**Four-axis SCARA robot arm, 400 mm reach**

**Who and why**
- Builders of small assembly cells need a table-mounted arm for inserting, sorting and pick and place.

**Performance**
- Reach 400 mm, and work as close as 160 mm to the shoulder axis, over ±120° from straight ahead
- Vertical stroke 150 mm
- Payload up to 3 kg; pressing force 100 N
- Top speeds: both arm joints 600°/s, lift 1000 mm/s, tool roll 2000°/s
- Repeatability ±0.03 mm at the tool

**Fits into**
- Steel table with four M8 threads on 135 × 120 mm; foot within 210 × 160 mm (the plug may stand out behind)
- Grippers that clamp on a 16 mm h7 shaft with a flat; a clear way of at least 10 mm through that shaft
- Separate control cabinet, 220 V, 800 W of motors in all, joined by one plug
- 12 user signal lines (24 V) and two 4 mm air lines, brought to the outer arm

**Use and safety**
- Dry indoor cells, IP20
- At most 15 kg
- The tool must not sink when power fails; a fitter must be able to free it by hand
- Joint positions kept for 12 months with the cabinet off
- Mechanical stops on both arm joints hold a runaway at full speed with 3 kg, arm stretched out
- Moving cables can be changed as one set without opening the arm joints

**Making**
- 500 a year
- We are a small machine builder. Dedicated tooling for no more than six pieces; each robot is put together by one fitter at a bench.

---

## What 3 kg at 400 mm asks of each joint

Stretched out, the arm turns about 1.1 kg·m² round the shoulder: 3 kg × 0.4² = 0.48, an outer arm of 5.9 kg at about 0.3 m = 0.53, and the inner arm. Its weight tilts the shoulder with about 32 N·m. Pressing with 100 N tilts it the other way with 40 N·m, less that weight.

±0.03 mm at 400 mm is 15 arc seconds, so the arm joints can have no backlash.

## Four choices that shape the arm

| Question | Taken | Alternative | Why it loses |
|---|---|---|---|
| Arm joints | Strain wave units, 50:1, with built-in crossed roller bearing | Planetary gearheads | 3 arc minutes of play is 0.35 mm at the tool |
| Lift and roll | One hollow ball screw spline shaft (the quill) in two turning nuts | Roll motor riding on a lift slide | Its 8 mm shaft leaves no 10 mm way through, and the slide must lift the motor |
| Roll reduction, 8.83:1 | Two belt stages | One stage from 18 teeth | The wheel needs 159 teeth and is 152 mm across; the arm is 122 mm wide |
| Cables | Conduit arching over the arm | Through the joints | Twelve leads need a 25 mm bore, where a solid 14 mm motor shaft stands |

The inner arm is 225 mm long and the outer 175 mm. With the elbow at 142° the tool comes within √(225² + 175² − 2·225·175·cos 38°) = 139 mm of the shoulder.

## Drives: needed against given

| Axis | Needed | Given |
|---|---|---|
| Shoulder | 600°/s | 400 W motor at 5000 rpm; 25 N·m rated, 56 peak |
| Elbow | 600°/s | 200 W motor at 5000 rpm; 16 N·m rated, 34 peak |
| Lift | 100 N, 1000 mm/s | 100 W motor, 40:30 belt, 16 mm lead; 140 N rated, 420 peak |
| Roll | 2000°/s | 100 W motor at 2944 rpm; 2.6 N·m rated, 7.8 peak |

- The shoulder reaches full speed in 1.1 × 10.5 / 56 = 0.2 s, or about 60° of turn.
- Its motor could give 1.27 × 50 = 63 N·m continuously, more than the reducer's 25. The reducers therefore set the current limits of both arm drives.
- Lift: 0.32 N·m × 40/30 × 2π / 0.016 m = 168 N before losses.
- The second roll belt pulls 7.8 N·m / 28.6 mm = 272 N at peak. At 20 N per millimetre of width, its 15 mm allow 300 N. That spares only 9%, so the belt's maker must confirm the figure before release.

The screw nut must turn with the spline nut to hold height. At both top speeds that is 3750 + 333 = 4083 rpm. The controller holds the nut to 4000, so the lift then drops to 978 mm/s.

## Shoulder and elbow

The shoulder motor hangs shaft-up from a flange in the base. Motor, flange and reducer go in as one unit from above, the motor through an 85 mm opening. The elbow is arranged the same way upside down, with its motor on the outer arm's own deck instead of a flange. The reducers' own bearings are the only joint bearings.

A urethane pad under the inner arm meets two M8 screw heads at 134°, 2° beyond the working range. A runaway brings ½ × 1.1 × 10.47² = 60 J from the arm alone. The pad has 17 mm of urethane, and for that we estimate 12 mm of indentation at 9 kN. The motor presses it deeper: its push over those 12 mm, or 0.17 rad, adds 56 × 0.17 = 9.5 J, and its spinning rotor adds to that. A urethane bush stops the elbow at 150°, beyond its 142°. The controller also holds the sum of both angles to ±225°, so that the folded arm clears the conduit post.

## Quill and belts in the nose

The quill is 16 mm outside and 11 mm inside. The spline nut's flanged bearing sits in the nose and takes side loads. The screw nut sits above it in a bracket, located by two dowels. One dowel enters a hole and the other a slot pointing at the first, so their spacing needn't be exact.

Motor plates and the intermediate housing slide in slots to tension the belts. The intermediate shaft's lower 608 bearing carries about 260 N. At 1000 rpm that gives (3300/260)³ × 10⁶ / 60,000 = 34,000 h, an estimate.

## Pieces at 500 a year

| Pieces | Material | Process and what it asks |
|---|---|---|
| Base, inner arm, outer arm beam | A356 | Sand cast, seats milled; 1 to 1.5° draft. A solid block for the base weighs 12 kg |
| Cover, skirt | ABS V0 | Injection moulded, 2.5 mm walls |
| Inlet cover | PA12 | Powder printed, no tool |
| Motor flange, conduit post, three large pulleys | 6061-T6 | Turned, then milled |
| Nut bracket, intermediate housing | 6061-T6 | Milled |
| Intermediate shaft | 42CrMo4 | Turned, with the 20-tooth pinion cut on it |
| Stop collars, bearing spacers | Stainless 303 | Turned |
| Nut cover | Acetal | Turned |
| Stop pad | TPU | Milled |
| Rear plate, motor plates, hub washers | S235 | Laser cut |
| Floor plate, socket plate, arm lid | DC01 | Laser cut |
| User panel | Stainless 304 | Laser cut |
| Bridge | S355 | Laser cut, bent, drilled in a jig |
| Battery board | FR4 | Etched and populated |

Three casting patterns, two moulds and the bridge's drilling jig make six tooled pieces.

Motors, reducers, quill set, belts, motor pulleys, bearings, conduit fittings, connectors and fasteners are bought.

## One cable unit over the arm

Post, conduit, fittings and twelve leads are built on the bench. The post plugs into the base without turning, and one set screw holds it. The other end is held on the bridge, a bent strap over the motors. The leads end in plugs and air unions, and the earth wire in a lug on the bridge and a contact of the rear connector, so the unit comes out whole.

The rear plate pulls out 60 mm with its leads on. Behind it a 4 Ah cell feeds the encoders. A spare socket takes the new cell before the old one leaves.

## Building and servicing

1. Join shoulder reducer, flange and motor; lower them into the base and fit the stop screws.
2. Fit pad and lid to the inner arm, and screw it on from above.
3. On the bench, build up the beam: elbow drive, spline nut, belts, intermediate shaft, bracket, quill, lift motor, roll motor, bridge and skirt.
4. Fit the cable unit's inlet, plugs, inlet cover and cover.
5. Screw the outer arm on from below, drop in the post, then close panel, rear plate and floor.

## Check against the brief

- **Reach and area:** met; 400 mm, in to 139 mm, and ±132° stretched out. At 160 mm and 120° the joints stand at 69° and 135°, and their sum of 204° is within 225°.
- **Stroke:** met, 150 mm. It ends 31 mm below the foot, so using all of it needs a riser or the table's edge.
- **Payload 3 kg:** met on drive force, with the quill about 33 N of the lift's 140 rated; arm stiffness to be tested.
- **Pressing 100 N:** met on drive force, 140 N rated. Pressing tilts the shoulder reducer's bearing less than the loaded arm's 32 N·m does; that is still to be checked against its rating, as is the elbow's tilt of up to 100 N × 0.175 m = 17.5 N·m.
- **Speeds:** met singly, provided the motors bought allow 5000 rpm, and 5333 for the lift. Lift at full roll speed: missed by 2% (2 below).
- **Repeatability:** to be tested.
- **Mass:** met by estimate, 13 kg of 15; to be weighed.
- **Foot and table:** met; 188 × 140 mm, M8 on 135 × 120 mm.
- **Tool shaft:** met; 16 mm h7 with a flat, 11 mm bore.
- **User lines:** met; 12 contacts and two 4 mm air lines.
- **Supply:** met; 400 + 200 + 100 + 100 = 800 W at 220 V, one plug.
- **IP20:** met; the widest opening, the quill's 11 mm bore, is below 12.5 mm.
- **Tool must not sink:** missed. A spring brake holds the screw nut, but nothing locks the roll axis. 3 kg puts about 0.08 N·m on it, 0.01 N·m at its motor, which friction must hold. With hands under the tool that isn't safe enough (1 below).
- **Freed by hand:** met only with the mains on; a button on the outer arm releases the brake. The cabinet's 24 V for it stays on after a stop. When the mains fail, a 24 V battery of 1.2 Ah in the cabinet must take over, since without it a trapped hand would stay trapped. It isn't in the model yet (3 below). The lift's brake draws 0.3 A. With a second one for the roll axis that makes 0.6 A, which half the battery's charge feeds for an hour.
- **Positions kept:** met with a fresh cell; 4 Ah / 0.4 mA = 10,000 h, nearly 14 months.
- **Stops:** to be crash tested, with the motor still driving. A runaway also puts 7 kN or more sideways on the shoulder bearing. Before release this must be compared with the bearing's static rating, and the pad's depth with motor and rotor added, the stop screw's bending and the elbow bush's energy must be worked out. Pad and screw are renewed afterwards.
- **Cable change:** met; both arm joints stay closed, and the widest plug, 28 × 8.5 mm, passes the base's 32 mm hole.
- **Tooling:** met, with six tooled pieces.
- **One fitter at a bench:** to be tried; the heaviest unit to lift on is the outer arm, about 6 kg.

Other weak spots: the base wall round the shoulder flange is only 4 mm thick, and its strength under a runaway's side load is still to be calculated. The conduit stands about 560 mm above the table and rises as the arm folds back, so the cell must leave headroom.

To be done next; 1 and 3 aren't in the model that follows, and hold up its release:

1. Give the roll motor a spring brake, released together with the lift's. The motor grows by about 27 mm, so room for it under the user panel has to be worked out.
2. Ask the buyer: is 978 mm/s of lift enough while the tool rolls at full speed?
3. Add the brakes' 24 V battery to the cabinet's supply.

design.py (build123d, millimetres) builds the pieces and their assembly, and ends with product, the parts list, where each made piece names the folder of its shop programs. Its other words: bodies: what moves as one, the first standing still; joins: how the copies of a body hold; joints: a tree, each at 0 in the pose drawn; couples: gears, screws, belts and cables; cables: drawn only; order: each copy with the way it comes from, and how far; show: about six seconds of the product at work; stands: false if it is held, hung or bolted down; mounted: what a wall, door or bench holds; part_of: the larger machine; in_place: wound, tied or threaded where it sits; yearly: how many are made in a year; spec: the ratings, loads, sizes and flows of such a product; drives: what moves each axis; tools: tool points with their payload; unit: two parts of one bought reducer or screw. Part 1 of 4:

FILE: design.py
"""Four-axis SCARA robot, 400 mm reach, 150 mm stroke."""
import functools
import math

from build123d import *

# Heights (_Z) count from the table. Places in the outer arm (_X) count from the elbow's axis.

# Axes
INNER_L, OUTER_L = 225, 175
QUILL_X = -OUTER_L
J1_RANGE, J2_RANGE, J4_RANGE = 132, 142, 360
FOLD_RANGE = 225  # the controller also holds J1 + J2 within this, either way: arm and quill then pass post, base and plugged hood by 15
STROKE, STROKE_UP = 150, 25
NUT_RPM = 4000  # the controller holds the screw nut within this, also where J4's turning adds to J3's

# Fits and fasteners
FIT = 0.04  # play on a pilot's diameter, taken off the shaft
RUN = 0.06  # play on a running diameter
LEAD_IN = 0.5
EDGE_BREAK, MOUTH_BREAK = 0.4, 0.25  # on the castings' cut rims and the mouths of their holes, where a hand meets them
PITCH = {2: 0.4, 3: 0.5, 4: 0.7, 5: 0.8, 6: 1, 8: 1.25}
CLEAR = {2: 2.4, 3: 3.4, 4: 4.5, 5: 5.5, 6: 6.6, 8: 9}
SINK = {3: 6, 4: 7.5}  # counterbores
CAP_HEAD = {2: (3.8, 1.5), 3: (5.5, 2.5), 4: (7, 3), 5: (8.5, 4), 6: (10, 5), 8: (13, 6)}  # ISO 4762: head, key
BUTTON_HEAD = {3: (5.7, 2), 4: (7.6, 2.5)}  # ISO 7380: head, key
WASHER = {4: (4.3, 9, 0.8), 5: (5.3, 10, 1), 8: (8.4, 16, 1.6)}  # ISO 7089: bore, outside, thickness
SPRING_WASHER = (4.3, 9, 0.5)  # DIN 137, pressed flat
NUT = {3: (5.5, 2.4), 4: (7, 3.2)}  # ISO 4032: across flats, height
CORD, GROOVE_W, GROOVE_DEPTH = 1, 1.4, 0.8  # O-rings

# Base
BASE_DRAFT, BASE_WALL, BASE_ROUND, CAST_FILLET = 1, 6, 4, 3
FOOT_FRONT, FOOT_REAR, FOOT_HALF, FOOT_H, FOOT_CORNER = -58, 128, 70, 10, 8
FOOT_ROUND = 1.5  # the foot's upper edge, as cast
ANCHORS = [(x, y) for x in (-35, 100) for y in (-60, 60)]  # M8 on 135 x 120
ANCHOR_Z, ANCHOR_SEAT_D, ANCHOR_SEAT_H, ANCHOR_SEAT_Y = 9.5, 50, 4, 76.5  # flat seats in the drafted foot
DOWELS, DOWEL_D = [(x, y) for x in (-21, 85) for y in (-60, 60)], 6  # for ISO 8734 pins, H7
COLUMN_R, COLUMN_Z = 55, 174
BOX_HALF, BOX_REAR, BOX_Z, BOX_CHIN_Z, BOX_SLOPE = 54.9, 127, 163, 81, 33
PLINTH_HALF, PLINTH_REAR = 44, 106
DECK_Z, DECK_T, DECK_BORE, ROOF_T, FRAME_T, SHOULDER_THREAD, REAR_THREAD = 157, 12, 85, 12, 10, 7.5, 8.5
WINDOW_W, WINDOW_H, WINDOW_Z = 88, 58, 122  # behind the rear plate
HATCH_X, HATCH_L, HATCH_W, HATCH_RIM, HATCH_Z = 30, 120, 56, 10, 4  # opening in the foot
FLOOR_T, FLOOR_CORNER = 2, 11
FLOOR_SCREWS = [(HATCH_X + x, y) for x in (-50, 50) for y in (-33, 33)]
POST_X, SPOT_Z = 105, 162
J1_STOPS = [(66, -25), (66, 25)]
STOP_SPOT_D, STOP_BOSS_D, STOP_BOSS_H = 18, 20, 4  # bosses under the roof give the stop screws 14 of thread
EARTH_X, EARTH_Z, EARTH_LUG_W, EARTH_LUG_T, EARTH_SEAT_D = 79, 10, 18, 9, 20  # a lug over the foot's opening takes the base's own earth screw

# Rear plate and what it carries; its x points up and its y to the viewer
PLATE_T, REAR_W, REAR_H = 4, 104, 80
PLATE_PULL = 60  # it comes this far out with its leads on, to change the cell
REAR_SCREWS = [(x, y) for x in (-34.5, 34.5) for y in (-40, 40)]
HOUSING_L, HOUSING_W, HOUSING_H, HOUSING_FLANGE_L, HOUSING_FLANGE_T = 60, 43, 27, 80, 5  # heavy connector, size 6B
HOUSING_SCREWS, HOUSING_CUT = [(x, y) for x in (-35, 35) for y in (-16, 16)], (52, 35)  # size 6B panel cut-out
TIP_ROOM = 2.5  # for the tips of screws: the connector's in the base, the nut ring's in the nut cover
LEVER_PIVOT, LEVER_T = (12, 13), 2
LEVER = [(6, 8), (6, 17), (12, 24), (27, 25), (27, 31), (19, 32), (20, 38), (28, 38), (40, 22), (47, 20), (47, 12), (24, 7)]
REAR_SOCKET, REAR_UNIONS, REAR_EARTH = (19, -34), [(-1, -34), (-18, -34)], (10, 27)
BOARD_L, BOARD_W, BOARD_T, BOARD_CORNER, BOARD_Y, BOARD_GAP = 54, 30, 1.6, 2, 28, 20
BOARD_HOLE_D, BOARD_ROW_Y = 3.2, 10.5
BOARD_HOLES, BOARD_SOCKET_XS, BOARD_SOCKET_H = [(-21, BOARD_ROW_Y), (21, BOARD_ROW_Y)], (-12.5, -5, 12.5), 6  # sockets: cell, next cell, encoders
CELL_D, CELL_L, CELL_Y = 18.5, 50.5, -4.5  # ER18505
TIE_XS, TIE_HALF, TIE_W, TIE_T, TIE_HEAD = (-14, 14), 6.5, 2.5, 1, (4.7, 5, 3.6)
TIE_HOLES = [(x, CELL_Y + y) for x in TIE_XS for y in (-TIE_HALF, TIE_HALF)]
SOCKET_PLATE_L, SOCKET_PLATE_W, SOCKET_PLATE_T, SOCKET_PLATE_Y, SOCKET_POSTS = 55, 18, 2, -22.5, [(-9.5, -28), (8.5, -28)]  # carries the sockets of the cable unit
LOOM_SOCKETS, LOOM_Y = {"motor": (-15.5, 19), "signal": (11, 28)}, -20  # place and length
LOOM_W, LOOM_WALL, LOOM_FRONT, LOOM_BACK, LOOM_BARB, LOOM_PLUG_L = 8.5, 0.8, 8, 7, 0.4, 7

# Conduit
GLAND_D, GLAND_PITCH, GLAND_L, GLAND_BORE = 32, 1.5, 12, 25  # M32 x 1.5
POST_D, POST_COLLAR_D, POST_CONE_Z, POST_COLLAR_Z, POST_Z, POST_CHAMFER, POST_FLATS = 40, 60, 211, 218, 229, 2, 36
RELIEF_W, RELIEF_IN = 3, 0.3  # the thread's relief
SPIGOT_D, SPIGOT_L, POST_SCREW_Z, POST_SCREW_L, POST_POCKET_D = 32, 12, 156.5, 8, 5.2  # the post plugs into the roof; an M5 set screw behind the rear plate bears in its pocket
SWIVEL_D, SWIVEL_L, INLET_D, INLET_L, CONDUIT_D = 42, 66, 40, 43, 34.5
INLET_X, INLET_Z, INLET_TILT = -4, 351, 18
LOCK_W, LOCK_H, LOCK_T, LOCK_BELOW = 20, 7, 1.5, 10  # the fittings' locking clips
GRIP_L = 10
LEAD_D = {"power": 5.5, "encoder": 5.5, "user": 6, "brake": 3.5, "button": 3.5, "air": 4, "earth": 3, "backup": 2}  # robot cables as sold
BUNDLE = {  # the leads in the conduit: kind, then radius and angle in the bundle
    "user": ("user", 9, 0), "J2 encoder": ("encoder", 9, 42), "J2 power": ("power", 9, -42), "air 1": ("air", 9, 78), "air 2": ("air", 9, -78), "J4 encoder": ("encoder", 9, 114), "J4 power": ("power", 9, -114),
    "J3 encoder": ("encoder", 9, 155), "J3 power": ("power", 9, -155), "button": ("button", 2.6, 60), "J3 brake": ("brake", 2.6, -60), "earth": ("earth", 2.6, 180)}

# Hat-type strain wave reducers, sizes 20 and 17
SIZE_20 = dict(outside=90, spline=70, spline_t=9.5, length=33.5, gear=51, race=74, spline_circle=62, output_circle=84, seal=53, output_seal=76)
SIZE_17 = dict(outside=80, spline=60, spline_t=8.5, length=32.5, gear=43, race=64, spline_circle=54, output_circle=74, seal=45, output_seal=66)
SPLINE_SCREWS, OUTPUT_SCREWS, REDUCTION, BRIM_T = 16, 12, 50, 3
SPLINE_TURN = 180 / SPLINE_SCREWS
MOTOR_GAP, OUTPUT_GRIP, OUTPUT_WEB, OUTPUT_PILOT, OUTPUT_RELIEF = 12.5, 7, 11, 6, 1  # motor face to circular spline; the arm's seats
HUB_D, HUB_PROUD, HUB_WASHER_D = 24, 0.5, 20
WEB_BORE, PILOT_DEPTH = 43, 3.5  # the elbow's oval wave generator, 42.6 at its widest, passes on its motor's shaft
PILOT_SEAL, PILOT_CORD, SEAL_STEP_D, SEAL_STEP_DEPTH = 43, 1.5, 46, 4.2  # an O-ring under the elbow motor's pilot keeps the grease in
FLANGE_SEAL_D = 52.8  # recess for the O-ring round the shoulder motor's pilot
FLANGE_D, FLANGE_PLAY, FLANGE_RIM_T, FLANGE_BOSS_D, FLANGE_T = 102, 0.2, 6, 80, 15
FLANGE_CIRCLE, FLANGE_SCREWS, FLANGE_SINK, FLANGE_THREAD = 96, 12, 4, 8

# Servo motors with 60 and 40 mm frames
FRAME_60 = dict(side=60, pilot=50, pilot_h=3, circle=70, ear=5.5, screws=4, shaft=14, shaft_l=30, journal=17, rotor=30, encoder=24)
FRAME_40 = dict(side=40, pilot=30, pilot_h=2.5, circle=46, ear=5, screws=2, shaft=8, shaft_l=25, journal=10, rotor=18, encoder=19)
J1_STATOR_L, J2_STATOR_L, SMALL_STATOR_L, BRAKE_L = 65, 48, 49, 27
SHIELD_T, TAIL_D, SHAFT_FLAT = 9, 8, 0.5
KEY_W, KEY_L, KEY_FROM = 5, 16, 11  # DIN 6885
PLUG_L, PLUG_W, PLUG_H, PLUG_BOOT, SOCKET_H, PLUG_SCREW_X, PLUG_NOSE_X = 16, 12, 8, 4, 3, -5, 2
NOSES = {"power": (8, 8), "encoder": (6, 10), "brake": (9, 7), "button": (8, 4), "user": (6.5, 6.5)}  # no plug enters the socket of another kind beside it
NOSE_KEY, NOSE_PLAY, BOOT_WALL = 1.5, 0.2, 1

# Inner arm
SHOULDER_R, ELBOW_R, WAIST_R, ARM_DRAFT, ARM_ROUND, ARM_BLEND = 55, 47.5, 400, 1.5, 1.5, 2
ARM_BOTTOM_Z, ARM_TOP_Z, ARM_HUMP_Z, HUMP_FROM, HUMP_TO = 175, 205, 213, -105, -42
SHOULDER_PAD_R, ELBOW_PAD_R, ELBOW_PAD_Z = 50, 44.5, 209
SHOULDER_OUT_Z = DECK_Z + MOTOR_GAP + SIZE_20["length"]
SHOULDER_PAD_Z = SHOULDER_OUT_Z + OUTPUT_WEB
ELBOW_OUT_Z = ARM_BOTTOM_Z + OUTPUT_WEB
ARM_BOSSES, ARM_BOSS_R, ARM_BOSS_THREAD = [(-72, 217), (-140, 209)], 9, 17  # x, top; tapped M8 for lifting eyes to DIN 580 or JIS B 1168, and blanked before the robot runs
PEG_HOLE_D, PEG_HOLE_DEPTH = 3, 5  # the shoulder's inner ring of holes
ARM_WALL, ARM_POCKET_Z, ARM_RIB = 6.5, 199, 14
LUG_X, LUG_L, LUG_W, LUG_CORNER, LUG_Z = -69.5, 19, 14, 3, 165  # backs the stop pad
# The pad meets a stop screw's head at 134 degrees with 17 of urethane. A power cut's 32 J press the head about 8 in; a runaway's 60 J (3 kg, stretched out, full speed) about 12, with 9 kN. After either, pad and screw are renewed.
BUFFER_FROM, BUFFER_TO, BUFFER_ANGLE, BUFFER_CORNER, BUFFER_Z = 57, 84, 20, 4, 164  # the pad's radii, half its angle and its underside
BUFFER_SCREW_X, BUFFER_EAR_R, BUFFER_SINK, BUFFER_THREAD = -84, 5.5, 6, 9
POCKET_FROM, LID_LAND = 94, 5  # the lid's screws keep this much metal round them
LID_SCREWS = [(x, side * y) for x, y in ((-72, 33), (-160, 31)) for side in (-1, 1)]
LID_FROM, LID_TO, LID_T, LID_INSET, LID_PLAY, LID_THREAD = -184, -66, 1, 2, 1.5, 8.5  # closes the pockets

# Outer arm beam
BEAM_DRAFT, BEAM_BILGE, BEAM_PARTING_Z, BEAM_FLOOR_Z, KEEL_Z = 1.5, 30, 220, 215, 210
ELBOW_SPLINE_Z = ELBOW_OUT_Z + SIZE_17["length"]
BEAM_DECK_Z, BEAM_SINK_Z, BEAM_PILOT = ELBOW_SPLINE_Z + MOTOR_GAP, 224.5, 3
DECK_THREAD, RAIL_THREAD, CUP_THREAD, SKIRT_THREAD, RING_PLAY = 9.5, 11, 9, 7, 1
NOSE_R, NOSE_BOTTOM_Z, NOSE_TOP_Z, NOSE_SEAT_Z = 38, 206, 228, 212
RAIL_Y, RAIL_W, RAIL_FROM, RAIL_TO, RAIL_Z = 34, 12, -163, -34, 258
GUSSET_T, GUSSET_FROM = 8.5, -36  # carry the rails past the elbow's motor into the deck
PILLAR_X, PILLAR_L, PILLAR_W = -205.5, 14, 18
J2_STOP_X, STOP_D, STOP_H, STOP_FLOOR = -102, 28, 14, 5  # meets the inner arm's flank at 150 degrees
SKIRT_SCREWS, SKIRT_PAD_Z, SKIRT_PAD_R = [(x, y) for x in (-135, -62) for y in (-32, 32)], 214, 6
BRACKET_SCREWS, PILLAR_SCREW = [(-152, -RAIL_Y), (-152, RAIL_Y)], [(-208.4, 0)]  # M4 in the rails, M3 in the pillar
POCKET_FLATS, TROUGH_FROM, TROUGH_TO, TROUGH_W, TROUGH_Z = 60.6, -165, -116, 44, 219  # milled room for the second roll belt
BRACKET_DOWELS, PIN_D, PIN_L, PIN_DEPTH = [(-158.5, -35.5), (-158.5, 35.5)], 3, 10, 6  # put the screw nut on the spline nut's axis
PIN_SLOT_L, PIN_SLOT_DEPTH = 4, 5  # the second dowel's seat in the bracket: a slot that points at the first
BRIDGE_SCREWS = [(35.5, -25), (35.5, 25)]

# Ball screw spline, 16 x 16
QUILL_D, QUILL_BORE, QUILL_L, QUILL_Z, LEAD = 16, 11, 360, 94, 16
TOOL_END_L, TOOL_FLAT_FROM, TOOL_FLAT_L, BALL_R, BALL_CIRCLE_R, SPLINE_TRACKS = 35, 10, 15, 1.2, 8.6, 3
COLLAR_D, COLLAR_H, COLLAR_EDGE, COLLAR_SLIT, COLLAR_SCREW_X, COLLAR_SEAT = 31, 11, 1, 1.5, 11.5, 3.5
RING_SEAT, RING_FLANGE, RING_FLATS, RING_L, RING_FLANGE_T, RING_CIRCLE, RING_ANGLES = 52, 68, 55, 20, 5, 60, (60, 120, 240, 300)
NUT_D, NUT_SPIGOT, NUT_CIRCLE, NUT_SCREWS = 36, 20, 27, 4
SPLINE_NUT_Z, SPLINE_NUT_L, SCREW_NUT_Z, SCREW_NUT_L = 181, 50, 257, 43.5
BUMPER_D, BUMPER_H, BUMPER_GRIP = 26, 7, 3
BRACKET_T, BRACKET_SINK = 15, 4.5
BRACKET = [(29, 39.5), (15, 39.5), (-21, 30), (-38, 9)]  # half the outline about the quill
CUP_R, CUP_Z, CUP_FLARE_R, CUP_FLARE_Z, CUP_WALL, CUP_MOUTH, CUP_CIRCLE, CUP_SEAT_Z = 23, 177, 35, 191.5, 2.5, 28, 62, 203  # spline nut cover

# Belt drives, 3GT; BELT_PULL is its working pull in N a mm of width. At the drives' peaks the three belts pull 272, 112 and 67 N of 300, 180 and 120; their strands are set to 110, 42 and 34 N, which the motors' shafts bear
BELT_PITCH, BELT_BACK, BELT_LAND, BELT_PULL = 3, 0.8, 0.38, 20
BELT_TOOTH = [(0.35, 1.15), (0.65, 0.94), (0.88, 0.55), (1.05, 0)]
GROOVE_D, TOOTH_DEPTH, FLARE_D, FLARE_OUT = 1.9, 1.25, 3, 0.9
ROLL_BELT = dict(teeth=72, large=60, small=20, width=15, z=229)
MOTOR_BELT = dict(teeth=62, large=53, small=18, width=9, z=243.2)
ROLL_PULLEY_DROP = 0.4  # the J4 pulley stands this far under its belt's middle, so that its flange keeps the belt off the screw pulley's rim
LIFT_BELT = dict(teeth=117, large=40, small=30, width=6, z=252.8)
SPLINE_PULLEY_Z, SPLINE_PULLEY_WEB, SPLINE_PULLEY_RIM, PULLEY_BORE, PULLEY_SINK = 220, 6, 59, 17, 3.2
SCREW_PULLEY_Z, SCREW_PULLEY_RIM, RIM_T = 248.5, 41, 0.8  # its rim lies level with the motor pulley's lower flange
PINION_Z, PINION_L, IDLER_D, IDLER_HUB_D, IDLER_FACE, IDLER_RIM = 221, 16.7, 8, 12, 9.3, 52.5
IDLER_KEY_W, IDLER_KEY_L, IDLER_KEY_DEPTH, IDLER_KEYWAY, IDLER_THREAD = 2, 10, 1.2, 1, 12.5  # DIN 6885 key; M5 in the shaft's end
BEARING_D, BEARING_W, BEARING_RACE, BEARING_ZS = 22, 7, 12.5, (251, 282)  # 608; the lower one carries 260 N, and lasts 34,000 h at J4's top speed
CLIP_GROOVE_D, CLIP_GROOVE_W, CLIP_T = 23, 1.1, 1  # DIN 472
HOUSING_R, HOUSING_Z, HOUSING_TOP_Z, HOUSING_LIP_D, WING_T, WING_R = 13, 249.5, 292, 19, 7, 7.5
MOTOR_PLATE_L, MOTOR_PLATE_W, SLOT_X, SLOT_TRAVEL, LIFT_SLACK = 41, 80, 12, 4, 7
SMALL_MOTOR_Z = RAIL_Z + PLATE_T

# Cover and skirt: half the outline at the seam, and lines along the arm (x, z)
SHELL_WALL, NOSE_X, TAIL_X, HALF_W, SEAM_Z, SEAM_TILT = 2.5, -232, 64, 61, 272.5, 5
OUTLINE = [(64, 0), (62, 16), (55, 32), (42, 46), (26, 56), (5, 60.5), (-20, 61), (-50, 60), (-85, 57.5), (-120, 54.5), (-150, 51.5), (-175, 48), (-196, 42.5), (-212, 34.5), (-223, 24), (-230, 12), (-232, 0)]
CREASE = [(-232, 263), (-205, 273), (-175, 283), (-135, 294), (-90, 304), (-45, 312), (5, 318), (64, 321)]
CROWN = [(-232, 273), (-218, 290), (-205, 303), (-190, 315), (-165, 330), (-140, 343), (-110, 357), (-80, 366), (-55, 367), (-25, 365), (0, 360), (25, 350), (64, 326)]
RIDGE_W = [(-232, 18), (-175, 28), (-150, 33), (-110, 39), (-40, 43), (64, 43)]
KEEL = [(-232, 230), (-215, 222), (-175, 213), (-140, KEEL_Z), (-55, KEEL_Z), (-20, 214), (20, 222), (64, 226)]
RIDGE_FROM, RIDGE_TO, RIDGE_HALF, RIDGE_TAPER, CAMBER, APEX_X = -217, 24, 43, 0.25, 10, -60
WELL_D, WELL_Z, WELL_HOLE = 45, 304, 35  # the cover lifts over the upper collar
SHELL_FILLET, WELL_ROUND, WELL_ROOT = SHELL_WALL / 2, 2, 0.8  # inside corners of well and pad; the well's rim; the acute corner under it, which stays under two walls thick
SLOT_FROM, SLOT_TO, SLOT_W, SLOT_CORNER = -36, 50, 54, 9  # the cover lifts over the inlet cover, and up along the conduit
CAP_GAP, CAP_HOLE, CAP_BOSS_D, CAP_SEAT = 0.4, 44, 10, 4  # inlet cover; its screws
PAD_X, PAD_Z, PAD_TILT, PAD_L, PAD_W, PAD_FLANK = -114.5, 356, 22, 63, 45, 35
PANEL_L, PANEL_W, PANEL_T, PANEL_WINDOW, STANDOFF_L = 58, 40, 1.5, (46, 29), 6
PANEL_SCREWS = [(x, y) for x in (-24.5, 24.5) for y in (-15, 15)]
PANEL_BUTTON, PANEL_SOCKET, PANEL_UNIONS = (-13.5, 0), (2, 0), [(15, -7), (15, 7)]
PANEL_PULL, BUTTON_TURN = 40, -30  # the panel comes this far out with its leads on; both plugs point rearward, along the bridge's window
BARREL_D, BARREL_PITCH, UNION_D = 12, 0.75, 8
SKIRT_GAP, TAB_T, TAB_REACH, TAB_H, TAB_PLAY = 1.3, 1.5, 5, 4, 0.4
TABS = [(index, side) for index in (4, 8, 10) for side in (-1, 1)]  # at these points of the outline, where their ribs stand clear of the skirt's openings
COVER_SCREWS = [(-221, 0, 180), (-102, -46, -90), (-102, 46, 90), (54.5, 0, 0)]  # x, y and the way to the wall; they go up through the skirt into the cover's inserts
BOSS_D, BOSS_L, BOSS_DRAFT, BOSS_RIB_L, BOSS_RIB_T, TUNNEL_D, TUNNEL_WALL, TUNNEL_ROOF = 7.5, 75, 0.6, 14, 1, 6.4, 1.5, 3
INSERT_D, INSERT_L, INSERT_RISE = 4, 4, 0.4  # M3, heat-set

# Bridge: carries the conduit's inlet and the panel
BRIDGE_T, BRIDGE_R, BRIDGE_HALF, BRIDGE_NECK, BRIDGE_PANEL_HALF, BRIDGE_EAR = 2, 2, 21.5, 15, 19.5, 5
BRIDGE_FROM, BRIDGE_BACK_X, BRIDGE_KNEE_Z, BRIDGE_CREST_Z, BRIDGE_LEG_X, BRIDGE_TO = 31, 48, 316, 360.5, -147, -166
BRIDGE_FOOT_Z, BRIDGE_EARTH_Y, BRIDGE_EARTH_Z, BRIDGE_EARTH_TURN = RAIL_Z + RING_L + BRIDGE_T, -13, 290, 215
ACCESS_HOLES, ACCESS_D = [(32, -12), (32, 12)], 8  # up the slope from the knee: a driver reaches the screws of the elbow motor's plugs
CAP_SCREWS = [(14, -11), (14, 11)]  # the same way, for the inlet cover

UP, DOWN = (Align.CENTER, Align.CENTER, Align.MIN), (Align.CENTER, Align.CENTER, Align.MAX)
FLIP = Rot(180, 0, 0)


def sin(degrees):
    return math.sin(math.radians(degrees))


def cos(degrees):
    return math.cos(math.radians(degrees))


def tan(degrees):
    return math.tan(math.radians(degrees))


def circle(diameter, count, start=0):
    """Places on a bolt circle."""
    return [(diameter / 2 * cos(a), diameter / 2 * sin(a)) for a in (start + 360 * k / count for k in range(count))]


def at(places, z, x=0, flip=False):
    """Locations at height z, shifted by x; flipped ones point down."""
    return [Location((x + u, v, z), (180 * flip, 0, 0)) for u, v in places]


def profile(*corners):
    """A section of (r, z) or (x, z) corners."""
    with BuildSketch(Plane.XZ) as section:
        Polygon(*corners, align=None)
    return section.sketch


def drill(diameter, depth):
    Cylinder(diameter / 2, depth, align=DOWN, mode=Mode.SUBTRACT)


def tap(size, depth):
    """A blind thread, drilled three pitches deeper."""
    drill(size, depth)
    drill(size - PITCH[size], depth + 3 * PITCH[size])


def seat(diameter, depth):
    """A bore with a lead-in."""
    drill(diameter, depth)
    Cone(diameter / 2, diameter / 2 + LEAD_IN, LEAD_IN, align=DOWN, mode=Mode.SUBTRACT)


def countersink(diameter):
    """Breaks the edge of a hole's mouth."""
    Cone(diameter / 2, diameter / 2 + MOUTH_BREAK, MOUTH_BREAK, align=DOWN, mode=Mode.SUBTRACT)


def sunk(size, sink, depth):
    """A clearance hole with its counterbore."""
    drill(SINK[size], sink)
    drill(CLEAR[size], depth)


def rims(part, axis, *places):
    """The outer edges of the flat faces that lie across an axis at these places."""
    faces = [face for place in places for face in part.faces().filter_by(axis).filter_by_position(axis, place - 0.01, place + 0.01)]
    return [face.outer_wire() for face in faces]


def break_edges(wires):
    chamfer([edge for wire in wires for edge in wire.edges()], EDGE_BREAK)


def pitch_r(teeth):
    return teeth * BELT_PITCH / (2 * math.pi)


def tip_r(teeth):
    return pitch_r(teeth) - BELT_LAND


def span(belt):
    """The distance between a belt's two axes."""
    large, small, length = pitch_r(belt["large"]), pitch_r(belt["small"]), belt["teeth"] * BELT_PITCH
    distance = length / 4
    for _ in range(20):
        lean = math.asin((large - small) / distance)
        distance = (length - large * (math.pi + 2 * lean) - small * (math.pi - 2 * lean)) / (2 * math.cos(lean))
    return distance


def motor_holes(frame):
    return circle(frame["circle"], frame["screws"], 45)


def spline_holes(size):
    return circle(size["spline_circle"], SPLINE_SCREWS, SPLINE_TURN)


def output_holes(size):
    return circle(size["output_circle"], OUTPUT_SCREWS)


IDLER_X = QUILL_X + span(ROLL_BELT)
J4_X, J3_X = IDLER_X + span(MOTOR_BELT), QUILL_X + span(LIFT_BELT)
RING_HOLES = [(RING_CIRCLE / 2 * cos(a), RING_CIRCLE / 2 * sin(a)) for a in RING_ANGLES]
NUT_HOLES, CUP_HOLES, FLANGE_HOLES = circle(NUT_CIRCLE, NUT_SCREWS, 45), circle(CUP_CIRCLE, 4), circle(FLANGE_CIRCLE, FLANGE_SCREWS)
PLATE_SLOTS, WING_SLOTS = [(x, y) for x in (-SLOT_X, SLOT_X) for y in (-RAIL_Y, RAIL_Y)], [(0, -RAIL_Y), (0, RAIL_Y)]
MOTOR_PLATE_HOLES = circle(FRAME_40["circle"], FRAME_40["screws"], -45)
RAIL_HOLES = [(x + u, v) for x, slots in ((J3_X, PLATE_SLOTS), (J4_X, PLATE_SLOTS), (IDLER_X, WING_SLOTS)) for u, v in slots]
REAR = Plane((BOX_REAR, 0, WINDOW_Z), x_dir=(0, 0, 1), z_dir=(1, 0, 0))
PAD = Plane((PAD_X, 0, PAD_Z), x_dir=(cos(PAD_TILT), 0, sin(PAD_TILT)), z_dir=(-sin(PAD_TILT), 0, cos(PAD_TILT)))
INLET = Plane((INLET_X, 0, INLET_Z), x_dir=(cos(INLET_TILT), 0, -sin(INLET_TILT)), z_dir=(sin(INLET_TILT), 0, cos(INLET_TILT)))
SEAM = Plane((0, 0, SEAM_Z), x_dir=(cos(SEAM_TILT), 0, sin(SEAM_TILT)), z_dir=(-sin(SEAM_TILT), 0, cos(SEAM_TILT)))
POST_SCREW = REAR * Pos(POST_SCREW_Z - WINDOW_Z, 0)
BRIDGE_EARTH = Location((BRIDGE_BACK_X, BRIDGE_EARTH_Y, BRIDGE_EARTH_Z), (0, 90, BRIDGE_EARTH_TURN))
BRIDGE_SLOPE = Plane((BRIDGE_BACK_X, 0, BRIDGE_KNEE_Z), x_dir=(-1, 0, 1), z_dir=(1, 0, 1))
PANEL_SEAT, BRIDGE_SEAT = PAD.offset(-PANEL_T), PAD.offset(-PANEL_T - SHELL_WALL - STANDOFF_L)


# ---------------------------------------------------------------- Castings


def slope_z(x):
    """Height of the rear box's underside on the parting."""
    return BOX_CHIN_Z - (BOX_REAR - x) * tan(BOX_SLOPE)


def base_blank(stock=0):
    """The base's outside, parted on y = 0. Foot, column top and rear face stand out by stock."""
    bulge = FOOT_HALF * tan(BASE_DRAFT)
    with BuildPart() as foot:
        extrude(profile((FOOT_FRONT - bulge, -10), (FOOT_REAR + bulge, -10), (FOOT_REAR + bulge, FOOT_H + bulge), (FOOT_FRONT - bulge, FOOT_H + bulge)), FOOT_HALF, dir=(0, 1, 0), taper=BASE_DRAFT)
        fillet([e for e in foot.faces().sort_by(Axis.Y)[-1].edges().filter_by(Axis.Z)], FOOT_CORNER)
        fillet([e for e in foot.faces().sort_by(Axis.Z)[-1].edges() if e.center().Y > 1], FOOT_ROUND)
    with BuildPart() as box:
        extrude(profile((0, slope_z(0)), (BOX_REAR + 20, slope_z(BOX_REAR + 20)), (BOX_REAR + 20, BOX_Z), (0, BOX_Z)), BOX_HALF, dir=(0, 1, 0), taper=BASE_DRAFT)
        fillet([e for e in box.faces().sort_by(Axis.Y)[-1].edges() if abs(e.tangent_at().X) > 0.1], BASE_ROUND)
        split(bisect_by=Plane.YZ.offset(BOX_REAR + stock), keep=Keep.BOTTOM)
        split(bisect_by=Plane.XY.offset(1))
    with BuildPart() as plinth:
        extrude(profile((0, 0), (PLINTH_REAR, 0), (PLINTH_REAR, WINDOW_Z), (0, WINDOW_Z)), PLINTH_HALF, dir=(0, 1, 0), taper=BASE_DRAFT)
        fillet(plinth.faces().sort_by(Axis.Y)[-1].edges().sort_by(Axis.X)[-1], BASE_ROUND)
    with BuildPart() as base:
        Cylinder(COLUMN_R, COLUMN_Z + stock, 180, align=(Align.CENTER, Align.MIN, Align.MIN))
        add([plinth.part, foot.part])
        split(bisect_by=Plane.XY.offset(-stock))
        fillet([e for e in base.edges() if FOOT_H < e.center().Z < FOOT_H + bulge and 1 < e.center().Y < COLUMN_R + 0.1 and FOOT_FRONT + FOOT_ROUND < e.center().X < PLINTH_REAR + 1], CAST_FILLET - 0.5)
        add(box.part)
        mirror(about=Plane.XZ)
    return base.part


def earth_lug():
    """Juts from the plinth's rear wall; its underside has 2 mm to be faced off."""
    with BuildPart() as lug:
        Box(PLINTH_REAR - EARTH_X + EARTH_LUG_W, EARTH_LUG_W, EARTH_LUG_T + 2, align=(Align.MIN, Align.CENTER, Align.MIN))
        fillet(lug.edges().filter_by(Axis.Z), EARTH_LUG_W / 2 - 1)
    return lug.part


def base_room(reach=0):
    """The cored inside of the base; its openings run on by reach."""
    ceiling, under = BOX_Z - ROOF_T, BASE_WALL / cos(BOX_SLOPE) + 1
    rear, toe = BOX_REAR - FRAME_T, HATCH_X
    with BuildPart() as column:
        with Locations((0, 0, FOOT_H)):
            Cylinder(COLUMN_R - BASE_WALL, DECK_Z - DECK_T - FOOT_H, align=UP)
        fillet(column.edges().filter_by(GeomType.CIRCLE), CAST_FILLET)
    with BuildPart() as box:
        extrude(profile((0, slope_z(toe) + under), (toe, slope_z(toe) + under), (rear, slope_z(rear) + under), (rear, ceiling), (0, ceiling)), BOX_HALF - BASE_WALL - 0.5, both=True)
        fillet(box.edges(), CAST_FILLET)
        with Locations((0, 0, DECK_Z - DECK_T)):
            Cylinder(COLUMN_R + 1, DECK_T, align=UP, mode=Mode.SUBTRACT)
    with BuildPart() as plinth:
        with Locations((0, 0, FOOT_H)):
            Box(PLINTH_REAR - BASE_WALL - 1, 2 * (PLINTH_HALF - BASE_WALL), WINDOW_Z, align=(Align.MIN, Align.CENTER, Align.MIN))
        fillet(plinth.edges(), CAST_FILLET)
    with BuildPart() as room:
        add([column.part, box.part, plinth.part])
        with Locations(at(J1_STOPS, ceiling)):
            Cone(STOP_BOSS_D / 2 - 1, STOP_BOSS_D / 2 + 1, STOP_BOSS_H, align=DOWN, mode=Mode.SUBTRACT)
        with BuildSketch(Plane.XY.offset(-reach)):
            with Locations((HATCH_X, 0)):
                RectangleRounded(HATCH_L, HATCH_W, 8)
        extrude(amount=FOOT_H + 10 + reach)
        with BuildSketch(REAR.offset(reach)):
            RectangleRounded(WINDOW_H - 1, WINDOW_W, 5)
        extrude(amount=-FRAME_T - 10 - reach)
        with Locations((EARTH_X - EARTH_LUG_W / 2 + 1, 0, EARTH_Z - 2)):
            add(earth_lug(), mode=Mode.SUBTRACT)
    return room.part


def make_base():
    with BuildPart() as base:
        add(base_blank())
        break_edges(rims(base, Axis.Z, 0, COLUMN_Z) + rims(base, Axis.X, BOX_REAR))
        add(base_room(), mode=Mode.SUBTRACT)
        with Locations((0, 0, COLUMN_Z)):
            seat(FLANGE_D, COLUMN_Z - DECK_Z)
            drill(DECK_BORE, COLUMN_Z - DECK_Z + DECK_T + 1)
        with Locations(at(FLANGE_HOLES, DECK_Z)):
            tap(3, SHOULDER_THREAD)
        with Locations((POST_X, 0, BOX_Z + 1)):
            drill(POST_D + 2, BOX_Z + 1 - SPOT_Z)
        with Locations((POST_X, 0, SPOT_Z)):
            seat(SPIGOT_D, ROOF_T)
        with Locations(POST_SCREW):
            drill(5, BOX_REAR - POST_X)
        with Locations(at(J1_STOPS, BOX_Z + 1)):
            drill(STOP_SPOT_D, BOX_Z + 1 - SPOT_Z)
            drill(8, ROOF_T + STOP_BOSS_H + 2)
        with BuildSketch():
            with Locations((HATCH_X, 0)):
                RectangleRounded(HATCH_L + 2 * HATCH_RIM, HATCH_W + 2 * HATCH_RIM, FLOOR_CORNER)
        extrude(amount=HATCH_Z, mode=Mode.SUBTRACT)
        break_edges(base.faces().sort_by(Axis.Z)[0].inner_wires())
        with Locations(at(FLOOR_SCREWS, HATCH_Z, flip=True)):
            drill(3, FOOT_H - HATCH_Z + 1)
        with Locations(at([(EARTH_X, 0)], HATCH_Z, flip=True)):
            drill(EARTH_SEAT_D, EARTH_Z - HATCH_Z)
            drill(4, EARTH_Z + EARTH_LUG_T - HATCH_Z)
        with Locations(at([(x, math.copysign(ANCHOR_SEAT_Y, y)) for x, y in ANCHORS], ANCHOR_Z, flip=True)):
            drill(ANCHOR_SEAT_D, ANCHOR_SEAT_H)
        with Locations(at(ANCHORS, 0, flip=True)):
            drill(CLEAR[8], FOOT_H + 2)
            countersink(CLEAR[8])
        with Locations(at(DOWELS, 0, flip=True)):
            drill(DOWEL_D, FOOT_H + 2)
            countersink(DOWEL_D)
        with Locations([REAR * Pos(x, y) for x, y in REAR_SCREWS]):
            drill(4, REAR_THREAD)
            drill(4 - PITCH[4], FRAME_T + 3)
        with Locations([REAR * Pos(x, y) for x, y in HOUSING_SCREWS]):
            drill(CLEAR[4], TIP_ROOM)
    return base.part


def arm_outline(inset=0):
    """Shoulder and elbow joined by two hollow arcs."""
    a, b = SHOULDER_R + WAIST_R, ELBOW_R + WAIST_R
    x = -(a * a - b * b + INNER_L**2) / (2 * INNER_L)
    centre, elbow = Vector(x, math.sqrt(a * a - x * x)), Vector(-INNER_L, 0)
    start, end = centre * ((SHOULDER_R - inset) / a), elbow + (centre - elbow) * ((ELBOW_R - inset) / b)
    waist, other = centre - Vector(0, WAIST_R + inset), lambda p: (p.X, -p.Y)
    with BuildSketch(Plane.XY.offset(ARM_BOTTOM_Z)) as outline:
        with BuildLine():
            ThreePointArc(other(start), (SHOULDER_R - inset, 0), start)
            ThreePointArc(start, waist, end)
            ThreePointArc(end, (-INNER_L - ELBOW_R + inset, 0), other(end))
            ThreePointArc(other(end), other(waist), other(start))
        make_face()
    return outline.sketch


def arm_pockets():
    # Two cored pockets in the underside, with a rib between them
    with BuildSketch(Plane.XY.offset(ARM_BOTTOM_Z)) as outline:
        add(Pos(0, 0, -ARM_BOTTOM_Z) * arm_outline(ARM_WALL))
        with Locations((-INNER_L, 0)):
            Circle(ELBOW_R + 1, mode=Mode.SUBTRACT)
        Rectangle(2 * POCKET_FROM, 4 * SHOULDER_R, mode=Mode.SUBTRACT)
        with Locations((ARM_BOSSES[1][0], 0)):
            Rectangle(ARM_RIB, 100, mode=Mode.SUBTRACT)
        with Locations([(ARM_BOSSES[1][0], y + math.copysign(SHOULDER_R / 2 - LID_LAND, y)) for _, y in LID_SCREWS[2:]]):
            Rectangle(INNER_L / 2, SHOULDER_R, align=(Align.MAX, Align.CENTER), mode=Mode.SUBTRACT)
        fillet(outline.vertices(), 5)
    with BuildPart() as pockets:
        extrude(outline.sketch, ARM_POCKET_Z - ARM_BOTTOM_Z, taper=2)
        fillet(pockets.edges().group_by(Axis.Z)[-1], CAST_FILLET)
    return pockets.part


def lug_outline(grow=0):
    with BuildSketch() as outline:
        RectangleRounded(LUG_L + 2 * grow, LUG_W + 2 * grow, LUG_CORNER + grow)
    return outline.sketch


def arm_blank(stock=0):
    """The inner arm's outside. Pads, bosses and the lug stand out by stock."""
    with BuildSketch(Plane.XZ) as sky:
        Polygon((-300, ARM_TOP_Z), (HUMP_FROM, ARM_TOP_Z), (HUMP_TO, ARM_HUMP_Z), (80, ARM_HUMP_Z), (80, 240), (-300, 240), align=None)
        fillet(sky.vertices().sort_by(Axis.X)[2:4], 120)
    with BuildPart() as arm:
        extrude(arm_outline(), ARM_HUMP_Z + 5 - ARM_BOTTOM_Z, taper=ARM_DRAFT)
        extrude(sky.sketch, 80, both=True, mode=Mode.SUBTRACT)
        fillet([e for e in arm.edges() if e.bounding_box().min.Z > ARM_TOP_Z - 0.1 and e.bounding_box().size.X > 0.1], ARM_ROUND)
        for x, radius, top in ((0, SHOULDER_PAD_R, SHOULDER_PAD_Z), (-INNER_L, ELBOW_PAD_R, ELBOW_PAD_Z)):
            with Locations((x, 0, top + stock)):
                Cone(radius + 6 * tan(3), radius - stock * tan(3), 6 + stock, align=DOWN)
        for x, top in ARM_BOSSES:
            with Locations((x, 0, top + stock)):
                Cone(ARM_BOSS_R + 10 * tan(10) - 1, ARM_BOSS_R - stock * tan(10) - 1, 10 + stock, align=DOWN)
            fillet(arm.edges(Select.NEW), ARM_BLEND)
        extrude(Pos(LUG_X, 0, ARM_BOTTOM_Z) * lug_outline(1.25 * stock), LUG_Z - ARM_BOTTOM_Z, taper=stock)
    return arm.part


def make_inner_arm():
    with BuildPart() as arm:
        add(arm_blank())
        break_edges(rims(arm, Axis.Z, ARM_BOTTOM_Z, ELBOW_PAD_Z, SHOULDER_PAD_Z, ARM_BOSSES[0][1]))
        add(arm_pockets(), mode=Mode.SUBTRACT)
        for size, mouth, web in ((SIZE_20, Location((0, 0, ARM_BOTTOM_Z), (180, 0, 0)), SHOULDER_OUT_Z), (SIZE_17, Pos(-INNER_L, 0, ELBOW_PAD_Z), ELBOW_OUT_Z)):
            depth = abs(web - mouth.position.Z)
            with Locations(mouth):
                seat(size["outside"] + 2 * OUTPUT_RELIEF, depth - OUTPUT_PILOT)
            with Locations(mouth * Pos(0, 0, OUTPUT_PILOT - depth)):
                seat(size["outside"], OUTPUT_PILOT)
            with Locations([mouth * Pos(x, y, -depth - OUTPUT_WEB) * FLIP for x, y in output_holes(size)]):
                sunk(3, OUTPUT_WEB - OUTPUT_GRIP, OUTPUT_WEB)
                countersink(SINK[3])
        with Locations(at(spline_holes(SIZE_20), SHOULDER_PAD_Z)):
            drill(PEG_HOLE_D, PEG_HOLE_DEPTH)
            countersink(PEG_HOLE_D)
        with Locations([Pos(x, 0, top) for x, top in ARM_BOSSES]):
            tap(8, ARM_BOSS_THREAD)
            countersink(8)
        with Locations(at(LID_SCREWS, ARM_BOTTOM_Z, flip=True)):
            tap(3, LID_THREAD)
        with Locations(at([(BUFFER_SCREW_X, 0)], ARM_BOTTOM_Z, flip=True)):
            tap(3, BUFFER_THREAD)
    return arm.part


def beam_blank(stock=0):
    """The outer arm's beam as cast, without its bores. Seats stand out by stock."""
    parting, lean = Plane.XY.offset(BEAM_PARTING_Z), tan(BEAM_DRAFT)
    with BuildSketch(Plane.YZ) as channel:
        half = RAIL_Y - RAIL_W / 2
        Polygon((-half, BEAM_PARTING_Z), (half, BEAM_PARTING_Z), (half + 50 * lean, BEAM_PARTING_Z + 50), (-half - 50 * lean, BEAM_PARTING_Z + 50), align=None)
        fillet(channel.vertices().sort_by(Axis.Y)[:2], CAST_FILLET)
    with BuildPart() as gussets:
        with BuildSketch(parting):
            with Locations([(GUSSET_FROM / 2, side * (RAIL_Y + RAIL_W / 2 - GUSSET_T / 2)) for side in (-1, 1)]):
                Rectangle(12 - GUSSET_FROM, GUSSET_T)
        extrude(amount=RAIL_Z - BEAM_PARTING_Z, taper=BEAM_DRAFT)
        split(bisect_by=Plane((GUSSET_FROM, 0, RAIL_Z), z_dir=(RAIL_Z - BEAM_DECK_Z, 0, -GUSSET_FROM)), keep=Keep.BOTTOM)
    with BuildPart() as beam:
        with BuildSketch(parting):
            with Locations(((RAIL_FROM + RAIL_TO) / 2, 0)):
                RectangleRounded(RAIL_TO - RAIL_FROM, 2 * RAIL_Y + RAIL_W, 3)
        extrude(amount=RAIL_Z + stock - BEAM_PARTING_Z, taper=BEAM_DRAFT)
        with Locations((QUILL_X, 0, BEAM_PARTING_Z)):
            Cone(NOSE_R, NOSE_R - (NOSE_TOP_Z - BEAM_PARTING_Z) * lean, NOSE_TOP_Z - BEAM_PARTING_Z, align=UP)
        extrude(channel.sketch, QUILL_X, mode=Mode.SUBTRACT)
        with BuildSketch(parting):
            with Locations((PILLAR_X, 0)):
                RectangleRounded(PILLAR_L, PILLAR_W, 5)
        extrude(amount=RAIL_Z + stock - BEAM_PARTING_Z, taper=BEAM_DRAFT)
        with BuildSketch(parting):
            with Locations(((RAIL_FROM + RAIL_TO) / 2, 0)):
                RectangleRounded(RAIL_TO - RAIL_FROM, 2 * RAIL_Y + RAIL_W, RAIL_W)
        extrude(amount=BEAM_FLOOR_Z - BEAM_PARTING_Z, taper=BEAM_BILGE)
        with Locations((0, 0, BEAM_PARTING_Z)):
            Cone(ELBOW_R, ELBOW_R - (BEAM_DECK_Z - BEAM_PARTING_Z) * lean, BEAM_DECK_Z - BEAM_PARTING_Z, align=UP)
        add(gussets.part)
        feet = [((0, 0), ELBOW_R, KEEL_Z), ((QUILL_X, 0), NOSE_R, NOSE_BOTTOM_Z), ((J2_STOP_X, 0), STOP_D / 2, KEEL_Z), *[(p, SKIRT_PAD_R, SKIRT_PAD_Z) for p in SKIRT_SCREWS]]
        for (x, y), radius, bottom in feet:
            with Locations((x, y, BEAM_PARTING_Z)):
                Cone(radius - (BEAM_PARTING_Z - bottom + stock) * lean, radius, BEAM_PARTING_Z - bottom + stock, align=DOWN)
    return beam.part


def trough_outline():
    with BuildSketch() as outline:
        with Locations(((TROUGH_FROM + TROUGH_TO) / 2, 0)):
            RectangleRounded(TROUGH_TO - TROUGH_FROM, TROUGH_W, 8)
    return outline.sketch


def ring_flange(play=0, flats=RING_FLATS):
    """Outline of a quill nut's flange, or of its pocket."""
    with BuildSketch() as flange:
        Circle(RING_FLANGE / 2 + play)
        Rectangle(flats, 2 * RING_FLANGE, mode=Mode.INTERSECT)
        fillet(flange.vertices(), 8 + play)
    return flange.sketch


def make_beam():
    with BuildPart() as beam:
        add(beam_blank())
        break_edges(rims(beam, Axis.Z, NOSE_BOTTOM_Z, KEEL_Z))
        with Locations(at([(0, 0)], KEEL_Z, flip=True)):
            seat(SIZE_17["race"] + 2 * OUTPUT_RELIEF, ELBOW_SPLINE_Z - KEEL_Z - BEAM_PILOT)
            drill(WEB_BORE, BEAM_DECK_Z - KEEL_Z)
        with Locations(at([(0, 0)], ELBOW_SPLINE_Z - BEAM_PILOT, flip=True)):
            seat(SIZE_17["spline"], BEAM_PILOT)
        with Locations((0, 0, BEAM_DECK_Z)):
            seat(FRAME_60["pilot"], PILOT_DEPTH)
            drill(SEAL_STEP_D, SEAL_STEP_DEPTH)
        with Locations(at(spline_holes(SIZE_17), BEAM_DECK_Z)):
            sunk(3, BEAM_DECK_Z - BEAM_SINK_Z, MOTOR_GAP)
        with Locations(at(motor_holes(FRAME_60) + BRIDGE_SCREWS, BEAM_DECK_Z)):
            tap(4, DECK_THREAD)
        extrude(Pos(QUILL_X, 0, NOSE_SEAT_Z) * ring_flange(RING_PLAY, POCKET_FLATS), RAIL_Z - NOSE_SEAT_Z, mode=Mode.SUBTRACT)
        extrude(Pos(0, 0, TROUGH_Z) * trough_outline(), NOSE_TOP_Z - TROUGH_Z, mode=Mode.SUBTRACT)
        with Locations((QUILL_X, 0, NOSE_SEAT_Z)):
            seat(RING_SEAT, NOSE_SEAT_Z - NOSE_BOTTOM_Z)
        with Locations(at(RING_HOLES, NOSE_SEAT_Z, QUILL_X)):
            drill(4, NOSE_SEAT_Z - NOSE_BOTTOM_Z)
        with Locations(at(CUP_HOLES, NOSE_BOTTOM_Z, QUILL_X, flip=True)):
            tap(3, CUP_THREAD)
        with Locations(at(RAIL_HOLES + BRACKET_SCREWS, RAIL_Z)):
            tap(4, RAIL_THREAD)
        with Locations(at(PILLAR_SCREW, RAIL_Z)):
            tap(3, RAIL_THREAD)
        with Locations(at(BRACKET_DOWELS, RAIL_Z)):
            drill(PIN_D, PIN_DEPTH + 1)
            drill(PIN_D - 0.2, PIN_DEPTH + 2)
        with Locations(at(SKIRT_SCREWS, SKIRT_PAD_Z, flip=True)):
            tap(3, SKIRT_THREAD)
        with Locations((J2_STOP_X, 0, BEAM_PARTING_Z)):
            drill(8, BEAM_PARTING_Z - KEEL_Z)
    return beam.part

# ---------------------------------------------------------------- Mouldings


def along(line, x):
    """The value at x of a smooth line through (x, value) points, which never overshoots them."""
    k = min(max(sum(x >= a for a, _ in line) - 1, 0), len(line) - 2)
    (x0, v0), (x1, v1) = line[k], line[k + 1]
    rates = [(d - b) / (c - a) for (a, b), (c, d) in zip(line, line[1:])]
    pairs = [(rates[max(i - 1, 0)], rates[min(i, len(rates) - 1)]) for i in (k, k + 1)]
    s0, s1 = [2 * p * q / (p + q) * (x1 - x0) if p * q > 0 else 0 for p, q in pairs]
    t = (x - x0) / (x1 - x0)
    return (1 + 2 * t) * (1 - t) ** 2 * v0 + t * (1 - t) ** 2 * s0 + t * t * (3 - 2 * t) * v1 + t * t * (t - 1) * s1


def seam_z(x, y=0):
    return SEAM_Z + x * tan(SEAM_TILT)


def roof_z(x, y):
    return along(CROWN, x) - CAMBER * (y / along(RIDGE_W, x)) ** 2


def ring(nose, tail, half, height, taper=0):
    """Half the outline, stretched from nose to tail, narrowed toward the nose by taper, at height(x, y)."""
    shares = [((x - NOSE_X) / (TAIL_X - NOSE_X), y / HALF_W) for x, y in OUTLINE]
    spots = [(nose + u * (tail - nose), v * half * (1 - taper * (1 - u) ** 2)) for u, v in shares]
    return [Vector(x, y, height(x, y)) for x, y in spots]


def between(a, b, share):
    return [p + (q - p) * share for p, q in zip(a, b)]


def skin(rings, wall=0):
    """A smooth solid through rings that start at the seam. With wall: the room inside it, which runs past the seam."""
    for _ in range(2):
        cut = [between(a, b, share) for a, b in zip(rings, rings[1:]) for share in (0.25, 0.75)]
        rings = [rings[0], *cut[1:-1], rings[-1]]
    way = 1 if rings[-1][0].Z > rings[0][0].Z else -1
    if wall:
        inner = []
        for i, row in enumerate(rings):
            below, above = rings[max(i - 1, 0)], rings[min(i + 1, len(rings) - 1)]
            wide = [Vector(row[1].X, -row[1].Y, row[1].Z), *row, Vector(row[-2].X, -row[-2].Y, row[-2].Z)]
            tangents = [(wide[j + 2] - p).normalized() + (p - wide[j]).normalized() for j, p in enumerate(row)]
            inner.append([p - t.cross(a - b).normalized() * wall * way for p, t, a, b in zip(row, tangents, above, below)])
        inner[0] = [Vector(p.X, p.Y, seam_z(p.X) - way) for p in inner[0]]
        inner[-1] = [p - Vector(0, 0, way * wall) for p in rings[-1]]
        rings = inner
    steps = [0]
    for a, b in zip(OUTLINE, OUTLINE[1:]):
        steps.append(steps[-1] + math.dist(a, b))
    wires = []
    for row in rings:
        ends = [Vector(0, row[1].Y / steps[1], 0), Vector(0, -row[-2].Y / (steps[-1] - steps[-2]), 0)]
        half = Edge.make_spline(row, ends, parameters=steps, scale=False)
        wires.append(Wire([half, half.mirror(Plane.XZ)]))
    return Solid.make_loft(wires)


def cover_rings():
    """From the seam up the flank to the crease, over a ledge and a hollow side to the ridge, and across the roof."""
    foot = ring(NOSE_X, TAIL_X, HALF_W, seam_z)
    crease = ring(NOSE_X + 1, TAIL_X - 1.5, HALF_W - 1.5, lambda x, y: along(CREASE, x))
    ledge = ring(NOSE_X + 3, TAIL_X - 8, HALF_W - 7.5, lambda x, y: along(CREASE, x) + 5)
    ridge = ring(RIDGE_FROM, RIDGE_TO, RIDGE_HALF, roof_z, RIDGE_TAPER)
    roof = [ring(APEX_X + (RIDGE_FROM - APEX_X) * s, APEX_X + (RIDGE_TO - APEX_X) * s, RIDGE_HALF * s, roof_z, RIDGE_TAPER) for s in (0.9, 0.65, 0.4, 0.15)]
    apex = ring(APEX_X - 4, APEX_X + 2, 1, lambda x, y: along(CROWN, APEX_X))
    return [foot, between(foot, crease, 0.5), between(foot, crease, 0.88), crease, ledge, between(ledge, ridge, 0.2), between(ledge, ridge, 0.8), ridge, *roof, apex]


def skirt_rings():
    """From the seam down the flank and round the bilge to the keel."""
    def down(share):
        return lambda x, y: seam_z(x) + (along(KEEL, x) - seam_z(x)) * share
    return [ring(*size, down(share)) for size, share in (((NOSE_X, TAIL_X, HALF_W), 0), ((-231, 63.5, 60.5), 0.25), ((-226, 62.5, 58.5), 0.65), ((-220, 60, 54), 0.95), ((-208, 48, 42), 1), ((-180, 10, 28), 1), ((-150, -40, 18), 1), ((-130, -65, 10), 1))]


def frustum(plane, length, width, radius, height, lean):
    """A rounded block on a plane; its sides lean out by lean as they leave the plane."""
    with BuildPart() as block:
        for rise in (0, height):
            grow = abs(rise) * tan(lean)
            with BuildSketch(plane.offset(rise)):
                RectangleRounded(length + 2 * grow, width + 2 * grow, radius + grow)
        loft(ruled=True)
    return block.part


def funnel(x, y, z, diameter, height, lean):
    """A cone with this diameter at z that widens by lean over height, upward or downward."""
    with BuildPart() as cone:
        with Locations(Location((x, y, z), (180 * (height < 0), 0, 0))):
            Cone(diameter / 2, diameter / 2 + abs(height) * tan(lean), abs(height), align=UP)
    return cone.part


def screw_post(x, y, way, diameter, height):
    """A post that runs from the seam up or down to the shell, with a rib to the wall."""
    z, heading = seam_z(x) - math.copysign(2, height), Vector(cos(way), sin(way))
    with BuildPart() as post:
        add(funnel(x, y, z, diameter, height, BOSS_DRAFT))
        add(frustum(Plane(Vector(x, y, z) + heading * BOSS_RIB_L / 2, x_dir=heading), BOSS_RIB_L, BOSS_RIB_T, 0.3, height, BOSS_DRAFT))
        split(bisect_by=SEAM, keep=Keep.TOP if height > 0 else Keep.BOTTOM)
    return post.part


def cover_boss(x, y, way):
    """A hollow post: the insert's seat, and a tapered core from there to the shell."""
    with BuildPart() as boss:
        add(screw_post(x, y, way, BOSS_D, BOSS_L))
        with Locations((x, y, seam_z(x) + INSERT_L + 1.5)):
            drill(INSERT_D, INSERT_L + 3)
            Cone(INSERT_D / 2, INSERT_D / 2 - BOSS_L * tan(BOSS_DRAFT), BOSS_L, align=UP, mode=Mode.SUBTRACT)
    return boss.part


def cover_slot(gap=0):
    floor = Plane(((SLOT_FROM + SLOT_TO) / 2, 0, BRIDGE_KNEE_Z + 2))
    return frustum(floor, SLOT_TO - SLOT_FROM - 2 * gap, SLOT_W - 2 * gap, SLOT_CORNER - gap, 60, 1)


@functools.cache
def cover_forms():
    """The cover's outside, the room in it, and the openings through it."""
    lean = PAD_TILT + 3
    with BuildPart() as outside:
        add(skin(cover_rings()))
        add(frustum(PAD, PAD_L, PAD_W, 6, -16, PAD_FLANK))
        add(frustum(PANEL_SEAT, PANEL_L + 0.4, PANEL_W + 0.4, 3.7, 5, lean), mode=Mode.SUBTRACT)
        add(funnel(QUILL_X, 0, WELL_Z, WELL_D, 50, 2), mode=Mode.SUBTRACT)
        fillet(outside.edges(Select.NEW), WELL_ROUND)
        fillet(outside.edges().filter_by(GeomType.CIRCLE).sort_by(Axis.Z)[0], SHELL_FILLET)
    with BuildPart() as under_pad:
        add(frustum(PANEL_SEAT.offset(-SHELL_WALL), PAD_L - 1, PAD_W - 1, 5.5, -14, PAD_FLANK))
        fillet(under_pad.faces().sort_by(Axis(PAD.origin, PAD.z_dir))[-1].edges(), SHELL_FILLET)
    with BuildPart() as room:
        add(skin(cover_rings(), SHELL_WALL))
        add(under_pad.part)
        add(funnel(QUILL_X, 0, WELL_Z - SHELL_WALL, WELL_D + 2 * SHELL_WALL, 50, 2), mode=Mode.SUBTRACT)
        fillet(room.edges(Select.NEW), WELL_ROOT)
        add([cover_boss(*spot) for spot in COVER_SCREWS], mode=Mode.SUBTRACT)
    openings = [cover_slot(), frustum(PANEL_SEAT.offset(-SHELL_WALL - 0.5), *(v - 2.8 for v in PANEL_WINDOW), 6.6, 4, lean), funnel(QUILL_X, 0, WELL_Z - SHELL_WALL - 0.5, WELL_HOLE, 4, 3)]
    return outside.part, room.part, openings


def make_cover():
    outside, room, openings = cover_forms()
    with BuildPart() as cover:
        add(outside)
        add([room, *openings], mode=Mode.SUBTRACT)
        with Locations([PANEL_SEAT * Pos(x, y) for x, y in PANEL_SCREWS]):
            drill(CLEAR[3], SHELL_WALL + 0.5)
    return cover.part


def make_inlet_cover():
    """The dark plate that closes the cover's slot flush round the inlet; two bosses stand on the bridge."""
    bosses = [BRIDGE_SLOPE * Pos(x, y) for x, y in CAP_SCREWS]
    with BuildPart() as cap:
        add(cover_slot(CAP_GAP))
        add(skin(cover_rings(), SHELL_WALL), mode=Mode.SUBTRACT)
        with Locations(bosses):
            Cylinder(CAP_BOSS_D / 2, 20, align=UP)
        add(skin(cover_rings()), mode=Mode.INTERSECT)
        with Locations([place * Pos(0, 0, 20) for place in bosses]):
            drill(TUNNEL_D, 20 - CAP_SEAT)
            drill(CLEAR[3], 20)
        with Locations(INLET.offset(INLET_L).location):
            drill(CAP_HOLE, INLET_L)
    return cap.part


def tab_plane(index, side, z):
    """At a point of the outline, with x toward the inside."""
    before, (x, y), after = OUTLINE[index - 1 : index + 2]
    return Plane((x, y * side, z), x_dir=(before[1] - after[1], (after[0] - before[0]) * side, 0), z_dir=(0, 0, 1))


def skirt_rib(index, side):
    x = OUTLINE[index][0]
    with BuildPart() as rib:
        for z, inner, thick in ((along(KEEL, x) + 1, 1, 0.9), (seam_z(x) - 1, 0, 0.1)):
            with BuildSketch(tab_plane(index, side, z)):
                with Locations((SHELL_WALL / 2, 0)):
                    Rectangle(SHELL_WALL / 2 + TAB_PLAY + TAB_REACH + inner, TAB_T + thick, align=(Align.MIN, Align.CENTER))
        loft(ruled=True)
    return rib.part


def skirt_tab(index, side):
    """A rib's tip, which stands over the seam and locates the cover."""
    with BuildPart() as tab:
        with BuildSketch(tab_plane(index, side, seam_z(OUTLINE[index][0]) - 1)):
            with Locations((SHELL_WALL + TAB_PLAY, 0)):
                Rectangle(TAB_REACH, TAB_T + 0.1, align=(Align.MIN, Align.CENTER))
        extrude(amount=TAB_H + 1, taper=2)
    return tab.part
